**Kick-off: sewer inspection crawler with closed cable reel and tablet**

Drainage contractors need to film large sewers without sending anyone in. We will build a tethered crawler with a camera, its cable reel, and a tablet that shows the picture and steers. We plan 150 sets a year. It is a mid-priced professional tool, so cost matters, but losing a crawler costs more. Processes and suppliers are open.

**In the pipe**
- Round pipes of 600 to 900 mm bore, with the lens on the pipe's axis in every size.
- Passes over debris and displaced joints 60 mm high.
- Runs of 180 m from the manhole, at 25 m/min.
- Pull of 890 N; the tether's connection must bear it too.
- Looks at least 120° to either side, and all round the pipe wall without winding back.
- Carries 2 kg of accessories beside the camera.
- Stays dry under 4 m of foul water.
- Places a defect within 0.5 m along the run.

**Getting it in and out**
- Crawler up to 28 kg. It is lowered level on a rope or hung by its tail, with 500 N on either lifting point.
- A dead crawler must come back on its tether, also when the reel has no power.

**At the surface**
- The reel travels in a van bay 550 x 550 mm and 450 mm high, and weighs no more than 40 kg with its cable.
- It can be tied down against 650 N.
- Supply is one 230 V socket or a small generator, 700 W in all.
- Operators have wet hands and stand on wet ground. They need a stop within reach, and a damaged cable must not stay live.

The designer's answer:

**Where the lens has to be**

I start from the pipe. The tyres stand on a curved wall, so the lens height depends on the bore and on the track. With tyres 280 mm wide over all and shoulders of 32 mm radius, the axis of a 600 mm pipe lies 32 + √(268² − 108²) = 277 mm above the tread. In a 900 mm pipe it lies at 436 mm. The camera must therefore rise about 160 mm.

A single arm would do that, but it would tip the camera by some 39° between the two pipes. I take a parallelogram with links of 290 mm, which keeps the head level. The lens stands at 199.5 + 290 sin θ. Stop pins limit the links to 8° and 62°, and the controller keeps 2° off both, which leaves 250 to 451 mm.

Head, carrier and 2 kg of accessories come to about 4.6 kg. At 10° that asks 4.6 × 9.81 × 0.29 × cos 10° = 13 N m at the links. A 2 N m gear motor on a 36:1 worm gives 20 N m even at 28% efficiency. Two 100 N gas springs help. The worm's lead angle is 4.8°, so it holds the camera without a brake at ordinary friction; vibration must still be tested. With the worm at 39% efficiency, a 1 A limit on the motor caps the links at about 40 N m. A camera that jams near the top of its travel still loads the carrier's pivots hard, and that case is to be tested.

**Wheels and a slim hull**

Small wheels would make a lower crawler, but a 100 mm wheel leaves only 10 mm under this belly. I use pneumatic 3.00-4 tyres, 256 mm across, on the four corners. A 100 mm wheel on each middle axle pushes when the hull grounds on an edge. Those wheels are the lowest points between the tyres, 128 − 50 = 78 mm up.

One 80 W motor a side drives all three axles. The axles are 156 mm apart and must turn the same way, so an odd number of idlers lies between them. One idler would need gears of 78 mm pitch diameter. Their tips would reach 40.5 mm below the axles, and the hull ends at 36. Three idlers bring the gears down to 39 mm, so each side has nine equal gears of module 1.5 with 26 teeth.

The motor lies lengthwise and turns the middle axle through a 2:1 bevel pair. At its 16 A limit it gives 30 × 2 × 0.95 = 57 N m. If one wheel wedges, that is 57 / 0.0195 = 2.9 kN on a tooth and 5.8 kN on an idler's needle bearing, whose static rating is about 6.4 kN. That is a static safety of 1.1, and the bevel wheel's needle bearing has 10 / 6.2 = 1.6, where makers ask about 3 of drawn cups, so both need stronger bearings or the motors a lower limit before release. The current limit is the only overload protection. Gears are case-hardened 16MnCr5, and axles are 420 stainless with hardened seal tracks.

For ordinary driving I estimate 12 kg of tether at 0.5 friction, 59 N, plus about 23 N of rolling drag. That is 82 × 0.128 / 2 = 5.2 N m a side, against 16 N m rated.

**A head that never winds up**

The head rolls on a hollow spindle in two 6804 bearings, with a twelve-way slip ring on its axis, so it turns without end. Within its fork the barrel pans 135° each way, and a dowel stops it at 138°. Seal drag and a slight imbalance are the main loads on these axes. Roll has 0.2 × 64/16 = 0.8 N m before losses, and pan 0.1 × 60/14 = 0.43 N m. Seal drag must be measured cold. Both large gears sit on tolerance rings, which slip when the head is knocked.

**Power through 200 m of thin cable**

A battery would add mass, and the crawler needs a tether for recovery anyway. Two cores of 1.5 mm² over 200 m have about 4.8 Ω there and back. At 48 V they could pass at most 48² / (4 × 4.8) = 120 W, while two stalled drive motors take 308 W. I put two isolated 48 V supplies in series. At 5.2 A the crawler still gets 96 − 25 = 71 V, or 370 W, and a converter makes 24 V from it. That is a peak, for the tether's slow fuse is rated at 4 A.

An insulation monitor and the stop button can each drop a relay that cuts both poles. It stays off until someone presses reset. Video and commands share the cores by power-line modem.

**The reel**

A drum 250 mm wide takes 38 turns of 6.5 mm tether. Ten layers between 120 and 250 mm diameter hold 38 × 10 × π × 0.185 = 221 m, enough for a 200 m tether. A self-reversing screw moves the guide 6.5 mm a drum turn, one tether width. The tether passes an 86 mm sheave, where a rubber wheel of 60 mm circumference counts it.

The 180 W motor gives 5.7 × 3.6 = 20.5 N m at the drum, and 40 N m at peak. That is 632 N on the bare core and 328 N on a full drum. The belt then pulls 40 / 0.0573 = 698 N, against 1,100 N allowed. The tie-down eye screws into a 20 mm square bar across the case. At 650 N the bar sees 650 × 380 / 4 = 62 N m, or 77 MPa at its drilled middle.

Without power, a quarter turn of a lever opens the motor's brake, and a 125 mm hand crank goes on the drum's stub. A partition with foam seals shuts the supplies and boards off from the wet drum.

**Making 150 a year**

No casting or moulding tool pays at this volume. The hull is milled from one 6061 block, which avoids welds in a pressure vessel. Its deep pockets have end corners of 10.5 mm radius or more, so a stout cutter can reach the floor. Shafts, rims and hubs are turned. Links are laser-cut 304, with their bush bores reamed. Reel walls are 5 mm laser-cut 5052, and the covers are 2 mm sheet with bends of 2 mm inside radius. Motors, bearings, seals, bevel gears, worm wheel, belts, slip rings, lamps, supplies and tablet are bought.

**Cables, assembly and service**

Between hull and carrier 230 mm of cable lies free, so that it bows gently over the whole lift. Motors and gear trains go into the hull first, then side covers, boards, the lid with its lift drive, links, head and wheels. Before the wheels go on, the hull is filled with dry gas at 0.5 bar and checked for leaks. The reel is stacked on its left wall lying on the bench; belts go on before the drum's stub passes through them. A wheel comes off together with its hub by one M6 screw. The rim halves have bolts of their own, so the hub too can be unscrewed with the tyre inflated.

**Against the brief**

- Pipes of 600 to 900 mm: met, 277 and 436 mm within 250 to 451.
- 60 mm obstacles: clearance met at 78 mm; climbing to be tested.
- 180 m: length met, for 200 m less three dead turns leaves about 19 m for the manhole; the tether's drag is to be tested.
- 25 m/min: met, 32 m/min at the motor's rated speed.
- 890 N pull: missed on the ground. The motors reach 2 × 57 / 0.128 = 890 N at stall, but a 23 kg crawler slips near 180 N. The tether breaks at 4.4 kN; its plug is to be proof-loaded. Even at the allowed 28 kg it would slip near 220 N, so I must ask the buyer what pull the work needs.
- Viewing: met, 135° each way for the 120° asked, and endless roll.
- 2 kg of accessories: met. The lift can raise them, with 13 N m needed of 20. They bolt to the carrier's sides, each with two blind M5 holes 10 mm deep. These lie 8.5 mm behind its front face, 26 mm ahead of the links.
- 4 m of water: to be tested. The hull's gas exceeds the 0.39 bar outside. The head is not pressurised and relies on its seals and a humidity sensor.
- 0.5 m location: to be tested after calibration, since the counting wheel can slip or wear.
- Mass: crawler 23 kg and reel 32 kg are estimates within the limits, to be weighed.
- Reel size: met, about 474 x 461 x 392 mm over crank, knobs, eye and roller, in a bay of 550 x 550 x 450 mm.
- Lifting points, 500 N: to be proof-loaded, the tail eye also sideways, as it is pulled while the crawler tips up. A DIN 580 eye on the lid may not be pulled more than 45° off its shank, as the tail hang would, so a second pad eye sits on the hull's rear face, where the hang pulls straight off it. The tether's plug lies 41 mm above that eye, so the rope rubs past it while the crawler tips up; whether the plug bears that is to be tested. The level hang is to be tested with the camera low and high.
- Tie-down, 650 N: bar met, for even three times its 77 MPa at the hole's edge, 231 MPa, stays under the 240 MPa yield of 6061-T6; the eye is to be proof-loaded.
- 700 W: met by a limit. The supplies can deliver 700 W and their own losses come on top, so the controller holds the reel's motor back until they give no more than 600 W. At 90% efficiency that takes 600 / 0.9 = 667 W from the socket. A stalled crawler alone draws 500 W, which leaves 100 W for the reel's motor and boards, so the reel cannot pull at full power then. A dead crawler leaves it the full 400 W of its converter.
- Recovery: missed without power if the wheels are locked. With power, a peak pull of 328 N or more exceeds the 240 N of locked wheels and tether on the flat. By hand, 10 N m gives only 82 N on a full drum and 158 N on a bare one. That doesn't move a crawler that is wedged. Whether it moves one whose wheels roll isn't shown, for the gear motors of crawler and reel must turn too; their drag is to be measured. With locked wheels it misses the 240 N, so the crank must turn the drum through a 4:1 gear with a clutch that slips at 35 N m. That gives 287 N on a full drum and holds a hard push to 553 N on a bare one, under the tie-down's 650 N; friction of 0.5 round a right-angled bend into the manhole would raise the 240 N to 526 N, more than motor or crank pulls on a full drum, so a guide roller must go there, which the model lacks. Still to be worked out are the gear's place on the drum's stub and how the case holds its housing against 35 − 35 / 4 = 26 N m.
- Stop and damaged cable: provided; response to be tested. A short between the cores draws only the supplies' 7.3 A, which the slow 4 A fuse can carry for minutes, but it leaves at most 7.3 × 4.8 = 35 V. The relay needs 80 V, so it should drop out and stay off; that is to be tested too. The button is on the reel's left wall; I must ask the buyer whether operators stand within reach of it.
- Wet hands: a 30 mA breaker and an earthed case guard the mains side; to be tested, also on a generator.
- Cost: not costed; a set's parts and hours must be priced before release.

The model that follows doesn't have the crank's gear, the manhole's guide roller or the cure for the needle bearings yet. I will not release it without them, nor before the buyer has answered on the pull and the stop button's place.

design.py (build123d, millimetres) builds the pieces and their assembly, and ends with product, the parts list, where each made piece names the folder of its shop programs. Its other words: bodies: what moves as one, the first standing still; joins: how the copies of a body hold; joints: a tree, each at 0 in the pose drawn; stops: copies that meet at the end of a range; loops: pins that close a linkage; couples: gears, screws, belts and cables; rolls: how it runs on the floor; cables: drawn only; order: each copy with the way it comes from, and how far; show: about six seconds of the product at work; along: threaded on before the wire is fixed; beside: lies by the product; yearly: how many are made in a year; spec: the ratings, loads, sizes and flows of such a product; drives: what moves each axis; tools: tool points with their payload. Part 1 of 6:

FILE: design.py
"""Tethered sewer inspection crawler with its closed cable reel and tablet."""

import math
from functools import cache

from build123d import *


# Threads, seals and fits
PITCH = {1.6: 0.35, 2: 0.4, 2.5: 0.45, 3: 0.5, 4: 0.7, 5: 0.8, 6: 1, 8: 1.25}
CLEAR = {1.6: 1.8, 2: 2.4, 2.5: 2.9, 3: 3.4, 4: 4.5, 5: 5.5, 6: 6.6, 8: 9}
CAP_HEAD = {1.6: 3, 2: 3.8, 2.5: 4.5, 3: 5.5, 4: 7, 5: 8.5, 6: 10, 8: 13}
CAP_KEY = {1.6: 1.5, 2: 1.5, 3: 2.5, 4: 3, 5: 4, 6: 5}
LOW_KEY = {2: 1.3, 2.5: 1.5, 3: 2, 4: 2.5, 5: 3, 6: 4}  # countersunk and button heads
SUNK_HEAD = 2.24  # ISO 10642 head, in thread diameters
GROOVE = {1.5: (2, 1.2), 2: (2.5, 1.6)}  # cord: width and depth of its groove, 20 % squeeze
LEAD_IN, SLIP, PRESS, PLAY, END_FLOAT = 0.5, 0.03, 0.02, 0.1, 0.2
RING_PRESS, PIN_PRESS, BUSH_PRESS = 0.015, 0.03, 0.04  # in aluminium: N7 seats of the outer rings, R6 seats of pins and drawn cups, a bronze bush
RING_SLIDE = 0.015  # an H7 seat, which slides over an outer ring

# Wheels
TYRE_D, TYRE_W, TYRE_ROUND, TYRE_WALL = 256, 72, 32, 7
TREAD_DEPTH, TREAD_GROOVE, TREAD_PITCHES = 3, 3.6, 20
TRACK, AXLE_Z = 208, TYRE_D / 2
BEAD_D, BEAD_W, RIM_D, RIM_WALL, RIM_WEB = 100, 50, 124, 4, 5  # 4 inch split rim
VALVE_AT, VALVE_HOLE, BEAD_GRIP = 14, 10, 1.1
RIM_BOLT_R = 34  # the rim's halves have bolts of their own, with the nuts toward the hull
HUB_D, HUB_FROM, HUB_TO, HUB_BOLT_R = 45, 67, 100, 17
MID_D, MID_CORE_D, MID_W, MID_TREAD_W, MID_SQUARE, MID_SKIRT = 100, 84, 11, 8, 10, 10  # middle wheels, which reach 10 below the belly

# Hull, from the middle axle
HULL_W, HULL_FRONT, HULL_REAR, HULL_BOTTOM, HULL_TOP = 90, -200, 214, -36, 76
SIDE = HULL_W / 2
CHIN_L, CHIN_H = 28, 18
BAY_W, BAY_L, BAY_R, SHELF, WAIST = 62, 372, 11, 30, (-20, 8)  # electronics bay
WELL_W, WELL_L, WELL_R, WELL_FLOOR = 51, 372, 10.5, -23  # motor well
WELL_NECK, WELL_NECK_Y, WELL_NECK_TOP = 43, 15, 18  # its walls are thicker round the middle axles
HATCH_W, HATCH_L, BELLY_W, BELLY_L, BELLY_T = 40, 240, 72, 280, 4
LID_T, LID_BEVEL, RIM_X, LAND = 6, 2, 39.5, 2.75
LID_TOP = HULL_TOP + LID_T
LID_SCREWS = [(s * RIM_X, y) for s in (1, -1) for y in (-192, -110, -48, 48, 120, 196)] + [(0, -194), (0, 200)]
BELLY_SCREWS = [(s * 29.5, y) for s in (1, -1) for y in (-130, -55, 55, 130)]
NOSE_T, NOSE_BEVEL, NOSE_Z, NOSE_POCKET, NOSE_POCKET_Z = 10, 2.5, (-16, 46), (48, 36, 5), 19
NOSE_SCREWS = [(s * 35, z) for s in (1, -1) for z in (-8, 38)]
GLAND_Y, TAIL_EYE_Z = -103, 5  # the tail's eye sits on the rear face, so that the hang pulls straight off it
TAIL_Z, TAIL_X, TAIL_DEPTH = 46, 25, 39  # tether socket, rear camera and fill valve
COVER_T, COVER_HALF, COVER_TOP, BOSS_H = 8, 196, 46, 21
COVER_SCREWS = [(y, z) for y in (-126, -42, 42, 126) for z in (-30, 30)] + [(-187, 0), (187, 0)]

# Drive of one side: nine equal spur gears keep the train inside the slim hull
MODULE, TEETH, GEAR_W, GEAR_HUB_D, GEAR_HUB_W, BACKLASH = 1.5, 26, 10, 24, 11, 0.1
GEAR_PITCH = MODULE * TEETH
AXLES = [k * GEAR_PITCH for k in (-4, 0, 4)]
IDLERS = [k * GEAR_PITCH for k in (-3, -2, -1, 1, 2, 3)]
CASE_R, CASE_FLOOR = 22, SIDE - GEAR_HUB_W
AXLE_D, AXLE_KEY, COLLAR_D, COLLAR_W = 15, 5, 19, 1.5
INNER_BEARING, OUTER_BEARING, AXLE_SEAL = (15, 28, 7), (15, 35, 11), (15, 30, 7)  # a full-complement 6902 on the end axles, 2.5 kN at stall; a 6202 on all, 3.3 kN of 3.7
PIN_D, PIN_L, NEEDLES = 12, 24, (12, 16, 10)  # HK1210: 5.8 kN in a jammed train, of 6.4
AXLE_IN = CASE_FLOOR - INNER_BEARING[2]
HUB_KEY_X, HUB_KEY_L, GEAR_KEY_L = 83, 25, 10
BEVEL_MODULE, BEVEL_TEETH, BEVEL_SHIFT, BEVEL_FACE = 2, (12, 24), 0.35, 9  # 2.9 kN on a tooth at stall
BEVEL_FROM, BEVEL_TO, BEVEL_HUB, BEVEL_NEEDLES, AXLE_WASHER = 7, 21, 24, (20, 26, 10), (20.1, 32, 1.5)  # an HK2010 behind the bevel wheel: 6.2 kN at stall, of 10
BEVEL_KEY_X, BEVEL_KEY_L = (BEVEL_FROM + BEVEL_TO) / 2, BEVEL_TO - BEVEL_FROM
PINION_NEEDLES, PINION_SEATS, PINION_TO, THRUST_WASHER, SHAFT_FLATS = (16, 22, 12), (3, 15.2), 50, (16.1, 24, 1), 8  # two HK1612 carry the pinion
MOTOR_X, MOTOR_Y, MOUNT_T, MOUNT_SCREW_Z, MOUNT_TOP_X = 3, 53.5, 27.5, 15, 14
MOUNT_Y, MOUNT_RECESS, MOUNT_BEVEL = 40, (7.4, 4.2), 4
# gear motors: diameter, length, boss diameter and height, shaft diameter and length, bolt circle, thread, screws, encoder length
DRIVE_MOTOR = (42, 117, 25, 2.5, 10, 21, 32, 4, 4, 12)
LIFT_MOTOR = (28, 76, 14, 2, 6, 18, 22, 3, 2, 9)
ROLL_MOTOR = (16, 36, 6, 1, 3, 12.5, 11, 2, 2, 6)
PAN_MOTOR = (12, 24, 4, 0.8, 3, 10, 9, 1.6, 2, 3)  # N20
REEL_MOTOR = (56, 154, 32, 4, 12, 39, 44, 5, 4, 34)

# Electronics
TRAY_W, TRAY_L, TRAY_T, TRAY_WINGS, TRAY_WAYS = 50, 371, 3, (61, 155), [(-8, -177), (8, 177)]
BOARD_W, BOARD_L, BOARD_T, BOARD_Y, BOARD_LOW, BOARD_GAP = 58, 128, 1.6, -114, 6, 20
BOARD_HOLES = [(x, y) for x in (-21, 21) for y in (-59, 59)]
BRICK, BRICK_Y, MODEM, MODEM_Y, MODULE_HOLE = (37, 58, 13), 136, (40, 58, 13), 76, (13, 24)
LINE_FILTER = (37, 36, 14)
HEAD_BOARD, HEAD_BOARD_Y, HEAD_BOARD_UP = (36, 54), 19, BOARD_GAP
DRIVE_PLUGS = {"supply": (-8, 63.6), "right": (8, 63.6), "left": (-8, -47.6), "lift": (22, 48), "link": (23, 0), "24 V": (22, -15)}  # the first three are mouths of level XT30 sockets
MAIN_PLUGS = {"modem": (0, 58), "12 V": (-1, -57), "head": (-20, -19.5), "left": (-23, -10), "right": (-23, 22), "lift": (-23, 10)}
HEAD_PLUGS = {"hull": (-3, -22), "roll": (-13.3, -1.5), "slip ring": (13.3, 0), "upper": (-11, 23), "lower": (11, 23), "home": (0, 22.4)}
HEAD_BOARD_HOLES = [(x, y) for x in (-13, 13) for y in (-22, 13)]

# Lift: a parallelogram, driven at the upper links
LINK_L, LINK_W, LINK_T, LINK_X, LINK_ANGLE, LIFT_RANGE = 290, 14, 5, 55.8, 38, (8, 62)
LIFT_Z, LOWER_OFF = 97, (-6, -34)
LIFT_SQUARE, LIFT_SHAFT_D, LIFT_BEARING, LIFT_SEAL = 9, 12, (12, 21, 5), (12, 22, 7)  # 6801
LIFT_SEAT = SIDE - LIFT_SEAL[2] - LIFT_BEARING[2]
HOOD_HALF, HOOD_TOP, HOOD_BEVEL = 35, 34, 11
HOOD_BORE, HOOD_ROOMS = 19, [(60, 23), (42, 30)]  # length and height of the room for the worm wheel
HOOD_SCREWS = [(x, y) for x in (-18, 18) for y in (-17, 17)]
PAD_EYE, PAD_EYE_Y, PAD_EYE_SCREWS = (68, 22, 4), -8, [(-25, 0), (25, 0)]  # the rope's eye, over the crawler's mass centre
STOP_PIN, STOP_R, STOP_DEPTH, HORN_W, HORN_L = (8, 30), 26.5, 14, 10, 25  # each upper link meets a pin in the hood with its arm and with its horn
STOP_ANGLE = LIFT_RANGE[1] + math.degrees(math.asin((LINK_W + STOP_PIN[0]) / 2 / STOP_R))
HORN_ANGLE = STOP_ANGLE - LIFT_RANGE[0] + math.degrees(math.asin((HORN_W + STOP_PIN[0]) / 2 / STOP_R))
WHEEL_TEETH, WHEEL_W, WHEEL_RIM_D, WORM_D, WORM_L, WORM_DROP = 36, 12, 58.4, 18, 24, 36.1
WHEEL_BORE, WHEEL_HUB, WHEEL_HUB_D, WHEEL_KEY, LIFT_COLLAR_D, LIFT_SHOULDER_D = 14, 22, 26, 5, 16, 14.5
WORM_ANGLE = math.degrees(math.asin(MODULE / WORM_D))
WORM_LEAD = math.pi * MODULE / math.cos(math.radians(WORM_ANGLE))
WORM_BEARING, WORM_SEATS, WORM_NECK_D, WORM_PIN, WORM_PIN_AT = (10, 26, 8), (-21, 21), 14, (2, 14), 18  # 6000
CRADLE_W, CRADLE_UP, CRADLE_DOWN, CRADLE_FRONT, PLATE_T, PLATE_H = 46, HULL_TOP - LIFT_Z + WORM_DROP, 16, -32, 4, 28
CRADLE_REAR = WORM_SEATS[1] + WORM_BEARING[2]
PLATE_SCREWS = [(-18, -7), (18, -7)]
BAR_AT, BAR_D, SPRING_X, SPRING_EYE_T, SPRING_PIN = 50, 10, 31, 6, 6
SPRING_TUBE, SPRING_ROD, SPRING_END = (15, 72), (6, 58), 16  # 145 between the eyes when free, 40 of stroke
FOOT_Y, FOOT_T, FOOT_H, FOOT_SCREW = -160, 10, 16, 13
SPACER_D, PIVOT_D, BUSH = 12, 8, (8, 10, 5.5, 15)
POST_D, POST_FLATS, POST_THREAD, POST_SHOULDER, POST_RING_D = 14, 12, 9, 10, 8.5  # the carrier's pivots

# Carrier and camera head: z runs forward along the roll axis from the carrier's face, y is up
CARRIER_W, CARRIER_L, EAR_L, LAMP_BAR, LAMP_Y = 62, 62, 42, (88, 28), (46, -56)
LAMP_D, LAMP_L, LAMP_PITCH, LAMP_WIRE_X, LAMP_RING_Z = 24, 10, 28, 18, 3
LAMP_GROOVE_D = LAMP_D - 2 * GROOVE[1.5][1]
CARRIER_MID, CARRIER_H = sum(LAMP_Y) / 2, LAMP_Y[0] - LAMP_Y[1] + LAMP_BAR[1]
ROOM_W, ROOM_H, ROOM_R, ROOM_FLOOR, BACK_T = 40, 112, 6.5, -17, 6
BACK_SCREWS = [(x, CARRIER_MID + y) for x in (-26.5, 26.5) for y in (-50, 0, 50)]
PIN_BACK, PIN_UP, BACK_GLAND_Y = 49.5, 25.5, -32
TOOL_HOLES = [(CARRIER_MID + y, -8.5) for y in (-20, 20)]  # for accessories, ahead of the links
FINE_MODULE, ROLL_TEETH, PAN_TEETH, FINE_W = 0.5, (16, 64), (14, 60), 4
ROLL_CENTRES, PAN_CENTRES = (FINE_MODULE * sum(z) / 2 for z in (ROLL_TEETH, PAN_TEETH))
NECK_L, NECK_D, NECK_SCREWS = 43, 78, [(x, y) for x in (-13, 13) for y in (-19, 19)]
DOWEL, NECK_DOWELS = (3, 10), [(-22.5, 0), (22.5, 0)]
HOME_SWITCH, HOME_R, MAGNET, MAGNET_R = (3, 20), 8.7, (3, 2), 7  # they mark the roll's upright
ROLL_CLUTCH, PAN_CLUTCH = (20, 21, 4.5), (6, 7, 6)  # tolerance rings, which slip before a knock strips a gear
ROLL_BEARING, ROLL_SEATS, ROLL_SEAL, ROLL_MOTOR_Z = (20, 32, 7), (9, 22), (25, 35, 7), -4  # 6804
SPINDLE_FLANGE_D, SPINDLE_FLANGE_T, SPINDLE_BOLT_R, SPINDLE_BORE, SPINDLE_PILOT = 42, 4, 17, 8, 20
SLIP_D, SLIP_L, PINION_ROOM = 12.4, 20, 11
FORK_D, FORK_FROM, FORK_BASE, PAN_Z = 90, 44, 62, 112
ARM_R, ARM_IN, ARM_OUT, CHANNEL_W, CHANNEL_X, CHANNEL_Z = 22, 31.5, 41.5, 14, 36.5, (57, 116)
CAP_W, CAP_T, CAP_BEVEL, CAP_SCREWS, CROSS_Z = 34, 3, 1, [(y, z) for y in (-13, 13) for z in (60, 104)], 54
BARREL_D, BARREL_Z, BARREL_NECKS, BARREL_THREAD, BARREL_FLAT = 62, (-27, 34), (-17, 26), 58, 30
CELL, CELL_R, WEB_Z, RECESS_D, LENS_D, LASER_X, LASER_WIRE_X = (38, 40), 5.5, (19, 27), 48, 28, 18.5, 17.5
PAN_BEARING, PAN_SEAL, SUN_X, PAN_RANGE = (10, 19, 5), (12, 19, 5), 14.5, 138  # 6800
PAN_STOP_R, PAN_SLOT_W, PAN_SLOT_X, PAN_STOP_X = 13.5, 4, 27.5, 28  # a dowel in the fork's arm runs in an arc in the barrel's side
PAN_SEAT = BARREL_FLAT - PAN_SEAL[2] - PAN_BEARING[2]
ROLL_GEAR_HUB, PAN_GEAR_HUB, PAN_GEAR_L = (24, 1), (12.5, PAN_SEAT - SUN_X - FINE_W), PAN_SEAT + PAN_BEARING[2] - SUN_X - 2 * PLAY
TRUNNION_HEAD, TRUNNION_BORE, TRUNNION_GROOVE, TRUNNION_RING_X = 17, 6.5, 9.6, 33.5
WINDOW_D, GLASS_D, WINDOW_T, GASKET_T, RING_SCREW_Y, RING_WIRE = 54, 56, 3, 0.5, 17, (-17, 7)
BEZEL_LIP = BARREL_Z[1] + WINDOW_T + GASKET_T
ZOOM, PAN_MOTOR_X, BRACKET_T, BRACKET_WEB, BRACKET_FOOT, BRACKET_SCREWS = (28, 38, 27), 8.5, 3, (20, 14), (9, 52, 2.5), [(7, -22.8), (7, 22.8)]
HEAD_PLUG, HEAD_PLUG_Z = (12, 16, 4), 83
ZOOM_BACK = WEB_Z[0] - ZOOM[2]

# Reel, from the middle of its drum
REEL_AT, REEL_W, REEL_HALF, REEL_TOP, REEL_UNDER = (-412, 0, 190), 390, 195, 200, -176
REEL_KNEE, REEL_BROW, WALL_T, SKIN_T, SHOE_T = 78, -69, 5, 2, 3
TOE_L, TOE_H = 24, REEL_AT[2] + REEL_UNDER - SHOE_T  # the case stands on its walls' toes, in rubber shoes
WALL_X = REEL_W / 2 - WALL_T
SKIN_W, HEM, STRUT, STRUT_HOLES = 2 * WALL_X - 0.6, 30, 15, (-160, 0, 160)
STRUTS = [(-183.5, -166.5), (183.5, -166.5), (-185.5, 62), (-54.5, 188.5), (183.5, 190.5)]
ANCHOR, ANCHOR_Z = 20, -120  # the strut of the eye that the reel is tied down by
ANCHOR_AT = (SKIN_T + ANCHOR / 2 - REEL_HALF, ANCHOR_Z)
GRIP_AT, GRIP_HOLE, GRIP_SCREW, PANEL_AT, PANEL, PANEL_SCREW = (-14, 168), (82, 20), (47, 9), (122, 167), (100, 38), (45, 14)
ROCKER_Y, ROCKER, METER_Y, METER = 22, (22, 30), -16, (45, 26)
INLET_AT, BREAKER_AT, INLET, INLET_SCREW, FUSE_AT, ETHERNET_AT = (143, -26), (143, -70), (27, 31), 18, (100, -66), (68, -66)
STOP_AT, RESET_AT, AERIAL_AT, STOW_AT = (146, 170), (-30, 105), (70, 160), (-60, 30)  # on the left wall; the stop button stands outside the hand crank's circle
SLOT, SLOT_Z, BRUSH = (270, 66), -93, (280, 36, 4)  # the tether may leave at any angle from level to straight down
FAIRLEAD_AT, FAIRLEAD_D, FAIRLEAD_AXLE, EAR_W = (214, -166), 30, 10, 24  # from 52 degrees down it runs on this roller, 5 clear of the slot's edge
DRUM_W, FLANGE_D, FLANGE_T, CORE_D, CORE_WALL, COIL_D, TETHER_D = 250, 270, 3, 120, 3, 250, 6.5
ROD_D, ROD_R, ROD_L, DISC_D, DISC_T, CORE_WAY = 12, 50.9, DRUM_W - 0.6, 116, 6, 16  # the rods are short, so that they clamp the core
DRUM_END = DRUM_W / 2 + FLANGE_T
HUB_PILOT, HOLLOW_D, ROTOR_D, CLIP_AT, CLIP_R, CLIP_REACH = (34, 28), 85, 50, 27.5, 5.5, 12
RING_D, RING_H, RING_SPIGOT, RING_BOLT_R, RING_BEARING, RING_GLASS_T = 126, 10, 106, 57.5, (80, 100, 10), 3
STATOR_GAP, STATOR_PIN, STATOR_PIN_AT, STATOR_WAY, ROTOR_PILOT_L = 3, (4, 8), (18, 0), 10, 2.5  # the slip ring's stator rides on its rotor; a pin in a soft grommet keeps it from turning
BLOCK_D, BLOCK_H, BLOCK_SPIGOT, BLOCK_BOLT_R, STUB_BEARING, STUB_D = 74, 10, 50, 31, (20, 42, 12), 20  # 6004
SHROUD, HAND_CRANK, HAND_HUB, HAND_SQUARE, HAND_SQUARE_L = (46, 37, 28), 125, (28, 24), 14, 15  # the hand crank goes on a square on the drum's stub, and its handle passes 55 above the floor
BELT_PITCH, BELT_BACK, BELT_LAND, PULLEY_RIM, PULLEY_HUB, PULLEY_SET = 5, 1.17, 0.57, 1.5, 6, 135  # HTD 5M
DRIVE_BELT, DRIVE_W, DRIVE_CENTRES, DRIVE_ANGLE = (20, 72, 124), 25, 190.49, 39  # teeth of both pulleys and of the belt
WIND_BELT, WIND_W, WIND_CENTRES, WIND_ANGLE = (24, 48, 100), 9, 158.85, 18
DRIVE_X, ROLLER, ROLLER_ALONG = -137, (22, 12), 80  # a roller on its back tensions the level-wind's belt
BELT_SLIDE, ROLLER_PUSH = 2, 12  # motor and roller slide so far in their slots, and the roller further into its belt
POST_L, MOTOR_PLATE_T, POSTS = 60, 6, [(0, 38), (12, -36), (34, 12)]
RELEASE_D, RELEASE_COLLAR, RELEASE_SHAFT, RELEASE_LUG, RELEASE_FLAT, RELEASE_TURN = 12, 16, (8, 14), (3, 10, 4), 3.5, 90  # a quarter turn opens the motor's brake
COUPLING_D, COUPLING_HUB, COUPLING_DISC, COUPLING_TONGUE = 32, 11, 12, (10, 5)  # an Oldham coupling to the release rod lets the motor slide 2 each way, to tension its belt
WIND_D, WIND_END_D, WIND_LEAD, WIND_STROKE, NUT_D, WIND_BUSH = 20, 12, 13, 118, 30, (12, 14, 6, 20)
WIND_CAP, WIND_CAP_SPIGOT, WIND_CAP_SCREWS = (56, 3), 36, [(0, -23), (0, 23)]
GUIDE_AT, GUIDE_D, GUIDE_BUSH, GUIDE_BUSH_Z, CARRIAGE_X = (143, -121), 16, (22, 24, 30), (-52, 34), (-85, -65)  # the bush's seat, journal and collar
SHEAVE_D, SHEAVE_RIM, SHEAVE_HUB, SHEAVE_GROOVE, TRACK_AT = 86, (94, 13), (34, 24), 7, 17.5  # the tether bends on 14 of its diameters; the rim passes 5 outside the drum's flanges
COUNTER_D, COUNTER_CORE, COUNTER_W, COUNTER_ANGLE, PINCH = 19.1, 12, 8, 82, 0.7
TETHER_X, ENCODER_ROOM = CARRIAGE_X[1] + TRACK_AT, 27
PARTITION_X, PARTITION_T, PARTITION_GAP, CASE_SEAL, SEAL_SQUEEZE, HUB_SEAL = 137, 3, 50, (6, 8), 1.5, (102, 2)
CABLE_WAYS, ROD_WAY = [(168, 88), (-28, 156)], 20
EARTH_AT, WALL_EARTH_AT, LEFT_EARTH_AT, COVER_EARTH, TOOTHED_T = (160, 8), (166, -142), (96, 184), (165, -96), 0.5
CORNER_POSTS, SUNK_POSTS = [(-160, 72), (178, 170)], [(-62, 140), (115, 72), (172, -47), (-50, -158)]  # the partition's; those at the corners have raised screw heads
PARTITION_POSTS = CORNER_POSTS + SUNK_POSTS
BREATHER_AT, BREATHER = (156, 21), (40, 46, 56, 12)  # the dry room's vent: thread, flats, cap and height
SUPPLY, SUPPLY_HOLES, SUPPLY_AT = (220, 62, 31), [(x, y) for x in (-80, 80) for y in (-22, 22)], [(-132, -50, -90), (14, -117, 180)]
REEL_BOARDS_AT = (10, 100)
REEL_MODULES_AT = {"Converter": (-112, 94, 90), "Modem": (82, 22, 0), "Radio": (100, 132, 0), "Stop relay": (-77, 14, 0), "Insulation monitor": (-77, -52, 0)}
CRANK_D, CRANK_X, CRANK_T, CRANK_BORE, CRANK_L, CRANK_PIN, LEVER_T, LEVER_SCREW = 68, 201, 10, 10, 58, 25, 6, 4

TABLET, TABLET_X, TABLET_LEAN = (272, 180, 20), -298, 48

X, Y, Z = Vector(1, 0, 0), Vector(0, 1, 0), Vector(0, 0, 1)
UP, DOWN = (Align.CENTER, Align.CENTER, Align.MIN), (Align.CENTER, Align.CENTER, Align.MAX)


def facing(at, way, x=None):
    """The place at a point whose z axis points along way."""
    return Location(Plane(origin=at, z_dir=way, x_dir=x or (Y if abs(Vector(way).X) > 0.9 else X)))


def polar(r, degrees):
    return r * math.cos(math.radians(degrees)), r * math.sin(math.radians(degrees))


def circle_of(r, count, start=0):
    return [polar(r, start + 360 * k / count) for k in range(count)]


def lathe_section(*points):
    """Half section through (diameter, z) points; a third number rounds that corner."""
    with BuildSketch(Plane.XZ) as section:
        Polygon(*[(p[0] / 2, p[1]) for p in points], align=None)
        for d, z, radius in (p for p in points if len(p) == 3):
            fillet(section.vertices().sort_by_distance((d / 2, z, 0))[0], radius)
    return section.sketch


def cut_round(*points):
    """Cuts a stepped hole through (diameter, depth) points at each current location."""
    tool = Solid.revolve(Face(Wire.make_polygon([(d / 2, 0, -z) for d, z in [(0, points[0][1]), *points, (0, points[-1][1])][: None if points[-1][0] else -1]])), 360, Axis.Z)
    add(tool, mode=Mode.SUBTRACT)


def hole(d, depth):
    cut_round((d, 0), (d, depth))


def tight(bearing):
    return bearing[1] - RING_PRESS


def seat(d, depth, lead=LEAD_IN):
    cut_round((d + 2 * lead, 0), (d, lead), (d, depth))


def tapped(m, depth):
    """A blind thread, its tapping drill two pitches deeper, and the drill's point."""
    core, end = round(m - PITCH[m], 2), depth + 2 * PITCH[m]
    cut_round((m, 0), (m, depth), (core, depth), (core, end), (0, end + 0.182 * core))


def countersunk(m, depth):
    cut_round((SUNK_HEAD * m, 0), (CLEAR[m], (SUNK_HEAD * m - CLEAR[m]) / 2), (CLEAR[m], depth))


def keyway(shaft, width, length):
    """Cuts a shaft's keyway to DIN 6885 at each current location on its axis."""
    with BuildPart() as tool:
        with BuildSketch(Plane.YZ.offset(shaft / 2 - key_depth(width))):
            SlotOverall(length, width, rotation=90)
        extrude(amount=width)
    add(tool.part, mode=Mode.SUBTRACT)


def key_depth(width):
    return {3: 1.8, 4: 2.5, 5: 3, 6: 3.5}[width]


def key_reach(shaft, width):
    return shaft / 2 + width - key_depth(width) + 0.3


def keyed_bore(shaft, width):
    with BuildSketch() as bore:
        Circle(shaft / 2)
        Rectangle(key_reach(shaft, width), width, align=(Align.MIN, Align.CENTER))
    return bore.sketch


def band(width, length, radius, cord):
    """The groove of a sealing cord whose middle line is a rounded rectangle."""
    wide = GROOVE[cord][0]
    with BuildSketch() as groove:
        RectangleRounded(width + wide, length + wide, radius + wide / 2)
        RectangleRounded(width - wide, length - wide, radius - wide / 2, mode=Mode.SUBTRACT)
    return groove.sketch


def cut_groove(place, width, length, radius, cord):
    extrude(place * band(width, length, radius, cord), amount=-GROOVE[cord][1], mode=Mode.SUBTRACT)


def flank(module, teeth, backlash, count, helix=0, ends=None):
    """Radius and half angle of points up one involute flank, 20 degrees; ends are its lowest and highest radius, if not the usual ones."""
    lean = math.cos(math.radians(helix))
    pitch, angle = module * teeth / 2 / lean, math.atan(math.tan(math.radians(20)) / lean)
    base, involute = pitch * math.cos(angle), lambda a: math.tan(a) - a
    (low, high), half = ends or (max(base, pitch - 1.25 * module), pitch + module), math.pi / 2 / teeth - backlash / 2 / pitch + involute(angle)
    radii = [low + (high - low) * k / (count - 1) for k in range(count)]
    return pitch - 1.25 * module, [(r, half - involute(math.acos(min(base / r, 1)))) for r in radii]


def toothed(module, teeth, backlash):
    return gear_outline(teeth, *flank(module, teeth, backlash, 3))


def gear_outline(teeth, root, points):
    """Outline of a gear with a tooth on +x."""
    at, step, edges = lambda r, a: Vector(r * math.cos(a), r * math.sin(a)), 2 * math.pi / teeth, []
    for a in (k * step for k in range(teeth)):
        rise, fall = [at(r, a - h) for r, h in points], [at(r, a + h) for r, h in points[::-1]]
        foot, heel = at(root, a - points[0][1]), at(root, a + points[0][1])
        edges += [Edge.make_three_point_arc(*rise), Edge.make_three_point_arc(rise[2], at(points[2][0], a), fall[0]), Edge.make_three_point_arc(*fall)]
        edges += [Edge.make_line(p, q) for p, q in ((foot, rise[0]), (fall[2], heel)) if (p - q).length > 1e-6]
        edges.append(Edge.make_line(heel, at(root, a + step - points[0][1])))
    return Face(Wire(edges))


# Middle lines of the sealing cords: width, length, corner radius, cord
LID_CORD = (BAY_W + 2 * LAND, BAY_L + 2 * LAND, BAY_R + LAND, 2)
BELLY_CORD = (HATCH_W + 2 * LAND, HATCH_L + 2 * LAND, WELL_R + LAND, 2)
CASE_CORD = (2 * (AXLES[2] + CASE_R + LAND), 2 * (CASE_R + LAND), CASE_R + LAND - 1, 2)
HOOD_CORD = (54, 65, 7, 1.5)
BACK_CORD = (ROOM_W + 4.5, ROOM_H + 4.5, ROOM_R + 2.25, 1.5)
CAP_CORD = (CHANNEL_W + 4, CHANNEL_Z[1] - CHANNEL_Z[0] + CHANNEL_W + 4, CHANNEL_W / 2 + 1.5, 1.5)
NECK_RING_D, WINDOW_RING_D, SPINDLE_RING_D, DOME_GROOVE_D = 55.5, 51.5, 24.5, 56


# ---- Crawler body


@cache
def make_hull():
    with BuildPart() as hull:
        with BuildSketch(Plane.YZ):
            Polygon((HULL_FRONT, HULL_TOP), (HULL_FRONT, HULL_BOTTOM + CHIN_H), (HULL_FRONT + CHIN_L, HULL_BOTTOM), (HULL_REAR - CHIN_L, HULL_BOTTOM), (HULL_REAR, HULL_BOTTOM + CHIN_H), (HULL_REAR, HULL_TOP), align=None)
        extrude(amount=SIDE, both=True)
        with BuildSketch(Plane.XY.offset(SHELF)):  # the walls stay thick at the waist, for the lower links' pivots
            for y0, y1 in ((-BAY_L / 2, WAIST[0]), (WAIST[1], BAY_L / 2)):
                with Locations((0, (y0 + y1) / 2)):
                    RectangleRounded(BAY_W, y1 - y0, BAY_R)
        extrude(amount=HULL_TOP, mode=Mode.SUBTRACT)
        with BuildSketch(Plane.XY.offset(WELL_NECK_TOP)):
            RectangleRounded(WELL_W, WELL_L, WELL_R)
        extrude(amount=HULL_TOP - WELL_NECK_TOP, mode=Mode.SUBTRACT)
        with BuildSketch(Plane.XY.offset(WELL_FLOOR)):
            Rectangle(WELL_NECK, WELL_L / 2)
            with GridLocations(0, WELL_L / 2 + WELL_NECK_Y, 1, 2):
                RectangleRounded(WELL_W, WELL_L / 2 - WELL_NECK_Y, WELL_R)
        extrude(amount=WELL_NECK_TOP - WELL_FLOOR, mode=Mode.SUBTRACT)
        with BuildSketch(Plane.XY.offset(HULL_BOTTOM)):
            RectangleRounded(HATCH_W, HATCH_L, WELL_R)
        extrude(amount=WELL_FLOOR - HULL_BOTTOM, mode=Mode.SUBTRACT)
        cut_groove(Pos(0, 0, HULL_TOP), *LID_CORD)
        cut_groove(facing((0, 0, HULL_BOTTOM), -Z), *BELLY_CORD)
        for s in (1, -1):
            with BuildSketch(Plane.YZ.offset(s * CASE_FLOOR)):
                SlotCenterToCenter(2 * AXLES[2], 2 * CASE_R)
            extrude(amount=s * GEAR_HUB_W, mode=Mode.SUBTRACT)
            cut_groove(facing((s * SIDE, 0, 0), s * X), *CASE_CORD)
            with Locations(*[facing((s * CASE_FLOOR, y, 0), s * X) for y in AXLES[::2]]):
                seat(tight(INNER_BEARING), INNER_BEARING[2])
                hole(INNER_BEARING[1] - 4, CASE_FLOOR - WELL_W / 2)
            with Locations(facing((s * CASE_FLOOR, 0, 0), s * X)):
                hole(AXLE_WASHER[1] + 1, AXLE_WASHER[2])
            with Locations(facing((s * (CASE_FLOOR - AXLE_WASHER[2]), 0, 0), s * X)):
                seat(BEVEL_NEEDLES[1] - PIN_PRESS, CASE_FLOOR - WELL_NECK / 2, 0.3)
            with Locations(*[facing((s * CASE_FLOOR, y, 0), s * X) for y in IDLERS]):
                seat(PIN_D, CASE_FLOOR - AXLE_IN, 0.3)
            with Locations(*[facing((s * CASE_FLOOR, y, z), s * X) for y in (-MOUNT_Y, MOUNT_Y) for z in (-MOUNT_SCREW_Z, MOUNT_SCREW_Z)]):
                countersunk(4, CASE_FLOOR - WELL_W / 2)
            with Locations(*[facing((s * SIDE, y, z), s * X) for y, z in COVER_SCREWS]):
                tapped(4, 9.5)
            with Locations(facing((s * SIDE, LOWER_OFF[0], LIFT_Z + LOWER_OFF[1]), s * X)):
                tapped(6, 13)
        with Locations(*[(x, y, HULL_TOP) for x, y in LID_SCREWS], *[(s * RIM_X, FOOT_Y + k * FOOT_SCREW, HULL_TOP) for s in (1, -1) for k in (1, -1)]):
            tapped(4, 9.5)
        with Locations(*[facing((x, HULL_REAR, TAIL_EYE_Z), Y) for x, y in PAD_EYE_SCREWS]):
            tapped(6, 13.5)
        with Locations(*[facing((x, y, HULL_BOTTOM), -Z) for x, y in BELLY_SCREWS]):
            tapped(4, 9.5)
        with Locations(*[facing((x, HULL_FRONT, z), -Y) for x, z in NOSE_SCREWS]):
            tapped(4, 8.5)
        for x, m, pitch in ((0, 20, 1.5), (TAIL_X, 12, 1), (-TAIL_X, 10, 1)):  # tether socket, rear camera, and the valve for 0.5 bar of dry gas
            with Locations(facing((x, HULL_REAR, TAIL_Z), Y)):
                cut_round((m, 0), (m, 15), (m - pitch, 15), (m - pitch, TAIL_DEPTH))
    return hull.part


@cache
def make_lid():
    with BuildPart() as lid:
        with Locations((0, (HULL_FRONT + HULL_REAR) / 2)):
            Box(HULL_W, HULL_REAR - HULL_FRONT, LID_T, align=UP)
        chamfer(lid.edges().group_by(Axis.Z)[-1].filter_by(Axis.X), LID_BEVEL)
        with BuildSketch():  # the worm wheel dips through here
            RectangleRounded(24, 54, 5.5)
        extrude(amount=LID_T, mode=Mode.SUBTRACT)
        cut_groove(Pos(0, 0, LID_T), *HOOD_CORD)
        with Locations(*[(x, y, LID_T) for x, y in LID_SCREWS]):
            countersunk(4, LID_T)
        with Locations(*[(x, y, LID_T) for x, y in HOOD_SCREWS], *[(s * RIM_X, FOOT_Y + k * FOOT_SCREW, LID_T) for s in (1, -1) for k in (1, -1)]):
            hole(CLEAR[4], LID_T)
        with Locations((0, GLAND_Y, LID_T)):
            hole(12, LID_T)  # M12 x 1.5 for the gland
    return lid.part


@cache
def make_belly_cover():
    with BuildPart() as cover:
        with BuildSketch():
            RectangleRounded(BELLY_W, BELLY_L, 8)
        extrude(amount=BELLY_T)
        with Locations(*[(x, y, BELLY_T) for x, y in BELLY_SCREWS]):
            countersunk(4, BELLY_T)
    return cover.part


@cache
def make_nose_plate():
    with BuildPart() as nose:
        with Locations((0, sum(NOSE_Z) / 2)):
            Box(HULL_W, NOSE_Z[1] - NOSE_Z[0], NOSE_T, align=UP)
        chamfer(nose.edges().group_by(Axis.Z)[-1], NOSE_BEVEL)
        with BuildSketch(Plane.XY.offset(NOSE_T)):
            with Locations((0, NOSE_POCKET_Z)):
                RectangleRounded(*NOSE_POCKET[:2], 3.5)
        extrude(amount=-NOSE_POCKET[2], mode=Mode.SUBTRACT)
        with Locations(*[(x, z, NOSE_T) for x, z in NOSE_SCREWS]):
            countersunk(4, NOSE_T)
    return nose.part


@cache
def make_side_cover():
    with BuildPart() as cover:
        with BuildSketch() as outline:
            half = [(-HULL_FRONT - CHIN_L, HULL_BOTTOM), (COVER_HALF, HULL_BOTTOM + CHIN_H), (COVER_HALF, COVER_TOP)]
            Polygon(*half, *[(-y, z) for y, z in half[::-1]], align=None)
            fillet(outline.vertices(), 6)
        extrude(amount=COVER_T)
        with Locations(*[(y, 0) for y in AXLES]):
            Cylinder(HUB_D / 2, BOSS_H, align=UP)
        with Locations(*[facing((y, 0, 0), -Z) for y in AXLES]):  # the cover slides over the bearings, which are already on their axles
            seat(OUTER_BEARING[1] + RING_SLIDE, COLLAR_W + END_FLOAT + OUTER_BEARING[2])
            hole(AXLE_SEAL[1] - 3, BOSS_H)
        with Locations(*[(y, 0, BOSS_H) for y in AXLES]):
            seat(AXLE_SEAL[1], AXLE_SEAL[2])
        with Locations(*[facing((y, 0, 0), -Z) for y in IDLERS]):  # the idlers' pins locate the cover
            seat(PIN_D + SLIP, AXLE_IN + PIN_L - SIDE + 0.3, 0.3)
        with Locations(*[(y, z, COVER_T) for y, z in COVER_SCREWS]):
            countersunk(4, COVER_T)
    return cover.part


@cache
def make_motor_mount():  # the bevel pinion runs in it, so that the gear motor gives only torque
    with BuildPart() as mount:
        with Locations((0, (SHELF + WELL_FLOOR + 1) / 2)):
            Box(WELL_W - PLAY, SHELF - WELL_FLOOR - 1, MOUNT_T, align=UP)
        chamfer(mount.edges().group_by(Axis.Z)[0].sort_by(Axis.Y)[-1], MOUNT_BEVEL)  # clears the modem's screw
        with Locations(facing((MOTOR_X, 0, 0), -Z)):
            seat(DRIVE_MOTOR[2] + PLAY, DRIVE_MOTOR[3] + 0.3, 0.3)
        with Locations((MOTOR_X, 0, MOUNT_T)):
            seat(PINION_NEEDLES[1] - PIN_PRESS, MOUNT_T, 0.3)
        with Locations(*[(MOTOR_X + x, y, MOUNT_T) for x, y in circle_of(DRIVE_MOTOR[6] / 2, 4)]):
            hole(*MOUNT_RECESS)
            hole(CLEAR[4], MOUNT_T)
        with Locations(*[facing((s * (WELL_W - PLAY) / 2, z, MOTOR_Y - MOUNT_Y), s * X) for s in (1, -1) for z in (-MOUNT_SCREW_Z, MOUNT_SCREW_Z)]):
            tapped(4, 8.7)
        with Locations(*[facing((s * MOUNT_TOP_X, SHELF, MOTOR_Y - MOUNT_Y), Y) for s in (1, -1)]):
            tapped(3, 6)
    return mount.part


def axle_points():
    """Inner bearing seat, gear seat, collar, outer bearing seat and seal track, the same on all six axles."""
    return [(AXLE_D, CASE_FLOOR), (AXLE_D + PRESS, CASE_FLOOR), (AXLE_D + PRESS, SIDE), (COLLAR_D, SIDE), (COLLAR_D, SIDE + COLLAR_W), (AXLE_D, SIDE + COLLAR_W), (AXLE_D, SIDE + BOSS_H)]


@cache
def make_end_axle():
    with BuildPart() as axle:
        revolve(lathe_section((0, AXLE_IN), (AXLE_D - 1, AXLE_IN), (AXLE_D, AXLE_IN + LEAD_IN), *axle_points(), (AXLE_D - SLIP, SIDE + BOSS_H), (AXLE_D - SLIP, HUB_TO - 1.5), (AXLE_D - 1.5, HUB_TO), (0, HUB_TO)), Axis.Z)
        with Locations((0, 0, CASE_FLOOR + GEAR_HUB_W / 2)):
            keyway(AXLE_D, AXLE_KEY, GEAR_KEY_L)
        with Locations((0, 0, HUB_KEY_X)):
            keyway(AXLE_D, AXLE_KEY, HUB_KEY_L)
        with Locations((0, 0, HUB_TO)):
            tapped(6, 14)
    return axle.part


@cache
def make_middle_axle():
    start, end = BEVEL_FROM - 4, HUB_FROM + MID_W - 0.5
    with BuildPart() as axle:
        clip = [(AXLE_D - SLIP, BEVEL_FROM - 1.1), (14.3, BEVEL_FROM - 1.1), (14.3, BEVEL_FROM), (AXLE_D - SLIP, BEVEL_FROM)]  # DIN 471 groove
        revolve(lathe_section((0, start), (AXLE_D - 1, start), (AXLE_D - SLIP, start + LEAD_IN), *clip, (AXLE_D - SLIP, BEVEL_TO), (AXLE_D, BEVEL_TO), *axle_points(), (AXLE_D, HUB_FROM), (AXLE_D - 1.5, HUB_FROM + 2), (AXLE_D - 1.5, end - LEAD_IN), (AXLE_D - 2.5, end), (0, end)), Axis.Z)
        with Locations((0, 0, CASE_FLOOR + GEAR_HUB_W / 2)):
            keyway(AXLE_D, AXLE_KEY, GEAR_KEY_L)
        with Locations((0, 0, BEVEL_KEY_X)):  # a square-ended key bears over the bevel wheel's whole length
            keyway(AXLE_D, AXLE_KEY, BEVEL_KEY_L + AXLE_KEY)
        with BuildSketch(Plane.XY.offset(HUB_FROM)):
            Circle(AXLE_D)
            Rectangle(MID_SQUARE - SLIP, MID_SQUARE - SLIP, mode=Mode.SUBTRACT)
        extrude(amount=MID_W, mode=Mode.SUBTRACT)
        with Locations((0, 0, end)):
            tapped(5, 10)
    return axle.part


def spur_blank(width):
    """Teeth between two low hubs, from z = 0."""
    with BuildPart() as gear:
        extrude(Pos(0, 0, (width - GEAR_W) / 2) * toothed(MODULE, TEETH, BACKLASH), amount=GEAR_W, dir=Z)
        Cylinder(GEAR_HUB_D / 2, width, align=UP)
    return gear.part


@cache
def make_axle_gear():
    with BuildPart() as gear:
        add(spur_blank(GEAR_HUB_W))
        extrude(keyed_bore(AXLE_D, AXLE_KEY), amount=GEAR_HUB_W, mode=Mode.SUBTRACT)
        with Locations((0, 0, GEAR_HUB_W)):
            seat(AXLE_D, 1)
    return gear.part


@cache
def make_idler_gear():
    with BuildPart() as gear:
        add(spur_blank(GEAR_HUB_W - 2 * PLAY))
        with Locations((0, 0, GEAR_HUB_W - 2 * PLAY)):
            seat(tight(NEEDLES), GEAR_HUB_W)
    return gear.part


def module_holes(x, y, turn=0):
    return [tuple((Location((x, y), turn) * Pos(s * MODULE_HOLE[0], s * MODULE_HOLE[1])).position)[:2] for s in (1, -1)]


TRAY_SCREWS = [(x, y) for x in (-MOUNT_TOP_X, MOUNT_TOP_X) for y in (-MOUNT_Y, MOUNT_Y)]
TRAY_TAPS = [(x, BOARD_Y + y) for x, y in BOARD_HOLES] + module_holes(0, BRICK_Y) + module_holes(0, MODEM_Y)


@cache
def make_tray():
    with BuildPart() as tray:
        with BuildSketch():
            Rectangle(TRAY_W, TRAY_L - TRAY_WINGS[1])
            with GridLocations(0, TRAY_L - TRAY_WINGS[1], 1, 2):  # these lie on the bay's ledges, and pass the converter's heat to the hull
                RectangleRounded(*TRAY_WINGS, BAY_R)
            with Locations(*TRAY_WAYS):
                SlotOverall(18, 10, mode=Mode.SUBTRACT)
            with Locations(*TRAY_TAPS):
                Circle(3 / 2, mode=Mode.SUBTRACT)
            with Locations(*TRAY_SCREWS):
                Circle(CLEAR[3] / 2, mode=Mode.SUBTRACT)
        extrude(amount=TRAY_T)
    return tray.part


def bare_board(width, length, holes):
    with BuildPart() as board:
        with BuildSketch():
            RectangleRounded(width, length, 3)
            with Locations(*holes):
                Circle(1.6, mode=Mode.SUBTRACT)
        extrude(amount=BOARD_T)
    return board.part


@cache
def make_drive_board():  # two wheel bridges with their current limits, the lift bridge and a brake chopper
    return bare_board(BOARD_W, BOARD_L, BOARD_HOLES)


@cache
def make_main_board():  # controller, attitude and pressure sensors, 12 V and 3.3 V supplies
    return bare_board(BOARD_W, BOARD_L, BOARD_HOLES)


@cache
def make_head_board():  # roll and pan bridges, lamp dimmers, humidity sensor
    return bare_board(*HEAD_BOARD, HEAD_BOARD_HOLES)


@cache
def make_led_ring():
    with BuildPart() as ring:
        with BuildSketch():
            Circle(RECESS_D / 2 - 0.5)
            Circle(LENS_D / 2 + 0.3, mode=Mode.SUBTRACT)
            with Locations((0, -RING_SCREW_Y), (0, RING_SCREW_Y), (-LASER_X, 0), (LASER_X, 0)):
                Circle(1.1, mode=Mode.SUBTRACT)
        extrude(amount=BOARD_T)
    return ring.part


# ---- Wheels


@cache
def make_wheel_hub():
    length = HUB_TO - HUB_FROM
    with BuildPart() as hub:
        Cylinder(HUB_D / 2 - SLIP / 2, length, align=UP)
        chamfer(hub.edges().filter_by(GeomType.CIRCLE), LEAD_IN)
        extrude(keyed_bore(AXLE_D, AXLE_KEY), amount=length, mode=Mode.SUBTRACT)
        with Locations(facing((0, 0, 0), -Z)):
            seat(AXLE_D, 1)
        with Locations(*[(x, y, length) for x, y in circle_of(HUB_BOLT_R, 4, 45)]):
            tapped(5, 10)
    return hub.part


@cache
def make_rim_half():
    edge, inside = BEAD_W / 2 + RIM_WALL, BEAD_D - 2 * RIM_WALL
    with BuildPart() as rim:
        revolve(lathe_section((CLEAR[6], 0), (BEAD_D - 2, 0), (BEAD_D, 1), (BEAD_D, BEAD_W / 2), (RIM_D - 1, BEAD_W / 2), (RIM_D, BEAD_W / 2 + 0.5), (RIM_D, edge, 2), (inside, edge, 4), (inside, RIM_WEB, 3), (HUB_D, RIM_WEB), (HUB_D, RIM_WEB - 1), (CLEAR[6], RIM_WEB - 1)), Axis.Z)
        with Locations(*[(x, y, RIM_WEB - 1) for x, y in circle_of(HUB_BOLT_R, 4, 45)]):
            hole(CLEAR[5], RIM_WEB)
        with Locations(*[(x, y, RIM_WEB) for x, y in circle_of(RIM_BOLT_R, 4, 45)]):
            hole(CLEAR[5], RIM_WEB)
        with Locations(facing((BEAD_D / 2, 0, VALVE_AT), X)):
            hole(VALVE_HOLE, 2 * RIM_WALL)
    return rim.part


def middle_wheel_blank():
    """Dished over the side cover's boss, so that its tread runs inboard of the large tyres."""
    lip = MID_TREAD_W - MID_SKIRT
    with BuildPart() as blank:
        revolve(lathe_section((0, 0), (HUB_D + 2, 0), (HUB_D + 2, -MID_SKIRT), (MID_CORE_D - 1, -MID_SKIRT), (MID_CORE_D, LEAD_IN - MID_SKIRT), (MID_CORE_D, lip), (MID_CORE_D + 6, lip), (MID_CORE_D + 6, 0), (56, 4), (30, 4), (30, MID_W - LEAD_IN), (29, MID_W), (0, MID_W)), Axis.Z)
    return blank.part


@cache
def make_middle_wheel():
    with BuildPart() as wheel:
        add(middle_wheel_blank())
        with BuildSketch():
            Rectangle(MID_SQUARE, MID_SQUARE)
        extrude(amount=MID_W, mode=Mode.SUBTRACT)
    return wheel.part


@cache
def make_middle_tread():
    with BuildPart() as tread:
        with BuildSketch():
            Circle(MID_D / 2)
            Circle(MID_CORE_D / 2 - 0.6, mode=Mode.SUBTRACT)  # stretched onto the wheel
            with PolarLocations(MID_D / 2, 20):
                Circle(2.5, mode=Mode.SUBTRACT)
        extrude(amount=MID_TREAD_W)
    return tread.part


# ---- Lift


STOP_PIN_AT = polar(STOP_R, 180 - STOP_ANGLE)


@cache
def make_lift_hood():
    """Carries the lift shaft on the lid; its origin lies on that shaft."""
    base = LID_TOP - LIFT_Z
    with BuildPart() as hood:
        with BuildSketch(Plane.YZ):
            half = [(HOOD_HALF, base), (HOOD_HALF, HOOD_TOP - HOOD_BEVEL), (HOOD_HALF - HOOD_BEVEL, HOOD_TOP)]
            Polygon(*half, *[(-y, z) for y, z in half[::-1]], align=None)
        extrude(amount=SIDE, both=True)
        for length, top in HOOD_ROOMS:
            with BuildSketch(Plane.XY.offset(base)):
                RectangleRounded(24, length, 5.5)
            extrude(amount=top - base, mode=Mode.SUBTRACT)
        with Locations(*[facing((s * SIDE, 0, 0), s * X) for s in (1, -1)]):
            seat(LIFT_SEAL[1], LIFT_SEAL[2])
            hole(tight(LIFT_BEARING), SIDE - LIFT_SEAT)
            hole(HOOD_BORE, SIDE)
        with Locations(*[facing((x, y, base), -Z) for x, y in HOOD_SCREWS]):
            tapped(4, 11.5)
        with Locations(*[facing((s * SIDE, *STOP_PIN_AT), s * X) for s in (1, -1)]):
            seat(STOP_PIN[0] - PIN_PRESS, STOP_DEPTH + 1, 0.3)
        with Locations(*[(x, PAD_EYE_Y + y, HOOD_TOP) for x, y in PAD_EYE_SCREWS]):
            tapped(6, 13.5)
    return hood.part

@cache
def make_lift_shaft():
    end = LINK_X + LINK_T - 0.3
    with BuildPart() as shaft:
        tip = [(LIFT_SHAFT_D, end - 1), (LIFT_SHAFT_D - 1.5, end), (0, end)]
        wheel_seat = [(LIFT_SHAFT_D, END_FLOAT - WHEEL_HUB / 2), (WHEEL_BORE, 1 + END_FLOAT - WHEEL_HUB / 2), (WHEEL_BORE, WHEEL_HUB / 2)]
        collar = [(LIFT_COLLAR_D, WHEEL_HUB / 2), (LIFT_COLLAR_D, LIFT_SEAT - 1), (LIFT_SHOULDER_D, LIFT_SEAT)]
        revolve(lathe_section(*[(d, -z) for d, z in tip[::-1]], *wheel_seat, *collar, (LIFT_SHAFT_D, LIFT_SEAT), *tip), Axis.Z)
        keyway(WHEEL_BORE, WHEEL_KEY, WHEEL_HUB + WHEEL_KEY)  # a square-ended key bears over the hub's whole length
        for s in (1, -1):
            with BuildSketch(Plane.XY.offset(s * LINK_X)):
                Circle(LIFT_SHAFT_D)
                Rectangle(LIFT_SQUARE - SLIP, LIFT_SQUARE - SLIP, mode=Mode.SUBTRACT)
            extrude(amount=s * LINK_T, mode=Mode.SUBTRACT)
            with Locations(facing((0, 0, s * end), s * Z)):
                tapped(5, 10)
    return shaft.part


def sleeve(bore, outside, length):
    with BuildPart() as part:
        Cylinder(outside / 2, length, align=UP)
        chamfer(part.edges().filter_by(GeomType.CIRCLE), 0.3)
        Cylinder(bore / 2, length, align=UP, mode=Mode.SUBTRACT)
    return part.part


@cache
def make_wheel_spacer():
    bore, d, length = LIFT_SHAFT_D + 2 * PLAY, LIFT_COLLAR_D + 1, LIFT_SEAT - WHEEL_HUB / 2
    with BuildPart() as spacer:
        revolve(lathe_section((bore, 0), (LIFT_SHOULDER_D, 0), (d, 1.5), (d, length - 0.3), (d - 0.6, length), (bore, length)), Axis.Z)
    return spacer.part


PIVOT_L = LINK_X - 1 - PLAY - CARRIER_W / 2
PIVOT_FLOOR = LINK_X + LINK_T + 2 * PLAY - CARRIER_W / 2 - POST_SHOULDER


@cache
def make_carrier_pivot():
    """Screws into the carrier on an O-ring, and takes a link's shoulder screw in its blind end."""
    with BuildPart() as post:
        revolve(lathe_section((0, -POST_THREAD), (4.6, -POST_THREAD), (6, 0.7 - POST_THREAD), (6, -1.5), (4.7, -1.5), (4.7, 0), (POST_D - 0.6, 0), (POST_D, 0.3), (POST_D, PIVOT_L), (0, PIVOT_L)), Axis.Z)
        with Locations((0, 0, PIVOT_L)):
            hole(PIVOT_D, PIVOT_L - PIVOT_FLOOR)
            tapped(6, PIVOT_L - PIVOT_FLOOR + 12.5)
        with Locations(*[(s * (POST_FLATS / 2 + 1), 0, PIVOT_L) for s in (1, -1)]):
            Box(2, POST_D, 8, align=DOWN, mode=Mode.SUBTRACT)
    return post.part


@cache
def make_pivot_spacer():
    return sleeve(PIVOT_D + 2 * PLAY, SPACER_D, LINK_X - 1 - PLAY - SIDE)


@cache
def make_bar_spacer():
    return sleeve(SPRING_PIN + 2 * PLAY, BAR_D, LINK_X - SPRING_X - SPRING_EYE_T / 2 - PLAY)


WORM_ROOT_W = 1.15  # flat at the bottom of the worm's groove


def worm_blank():
    tip, front, journal = WORM_D + 2 * MODULE, WORM_SEATS[0] - WORM_BEARING[2], WORM_BEARING[0]
    with BuildPart() as blank:
        revolve(lathe_section((0, front), (journal - 1, front), (journal, front + LEAD_IN), (journal, WORM_SEATS[0]), (WORM_NECK_D, WORM_SEATS[0]), (WORM_NECK_D, -WORM_L / 2), (tip, -WORM_L / 2 + 2), (tip, WORM_L / 2 - 2), (WORM_NECK_D, WORM_L / 2), (WORM_NECK_D, WORM_SEATS[1]), (journal, WORM_SEATS[1]), (journal, CRADLE_REAR - LEAD_IN), (journal - 1, CRADLE_REAR), (0, CRADLE_REAR)), Axis.Z)
    return blank.part


@cache
def make_worm():  # single start, self-locking
    tip, root = WORM_D + 2 * MODULE, WORM_D - 2.5 * MODULE
    with BuildPart() as worm:
        add(worm_blank())
        mouth = WORM_ROOT_W / 2 + (tip + 1 - root) / 2 * math.tan(math.radians(20))
        section = Face(Wire.make_polygon([(root / 2, 0, -WORM_ROOT_W / 2), (tip / 2 + 0.5, 0, -mouth), (tip / 2 + 0.5, 0, mouth), (root / 2, 0, WORM_ROOT_W / 2)]))
        turn = Solid.sweep(section, Wire([Edge.make_helix(WORM_LEAD, WORM_LEAD, root / 2)]), is_frenet=True)
        for k in range(-4, 3):
            add(Pos(0, 0, k * WORM_LEAD) * turn, mode=Mode.SUBTRACT)
        with Locations((0, 0, CRADLE_REAR)):
            cut_round((LIFT_MOTOR[4] + SLIP, 0), (LIFT_MOTOR[4] + SLIP, 15), (5.8, 15), (5.8, 16), (0, 17.05))
        with Locations(facing((0, WORM_NECK_D / 2, WORM_PIN_AT), Y)):
            hole(WORM_PIN[0], WORM_NECK_D)
    return worm.part


@cache
def make_worm_cradle():
    """Hangs under the lid; its origin lies on the worm's axis, under the lift shaft"""
    with BuildPart() as cradle:
        with Locations((0, (CRADLE_FRONT + CRADLE_REAR) / 2, CRADLE_UP)):
            Box(CRADLE_W, CRADLE_REAR - CRADLE_FRONT, CRADLE_UP + CRADLE_DOWN, align=DOWN)
        with Locations(facing((0, CRADLE_REAR, 0), Y)):
            seat(tight(WORM_BEARING), CRADLE_REAR - WORM_SEATS[0] + WORM_BEARING[2] + PLAY)
            hole(WORM_BEARING[1] - 3, CRADLE_REAR - CRADLE_FRONT)
        with BuildSketch():
            RectangleRounded(18, 42, 3.5)
        extrude(amount=CRADLE_UP, mode=Mode.SUBTRACT)
        with Locations(*[(x, y, CRADLE_UP) for x, y in HOOD_SCREWS]):
            hole(CLEAR[4], CRADLE_UP + CRADLE_DOWN)
        with Locations(*[facing((x, CRADLE_REAR, z), Y) for x, z in PLATE_SCREWS]):
            tapped(3, 7)
    return cradle.part
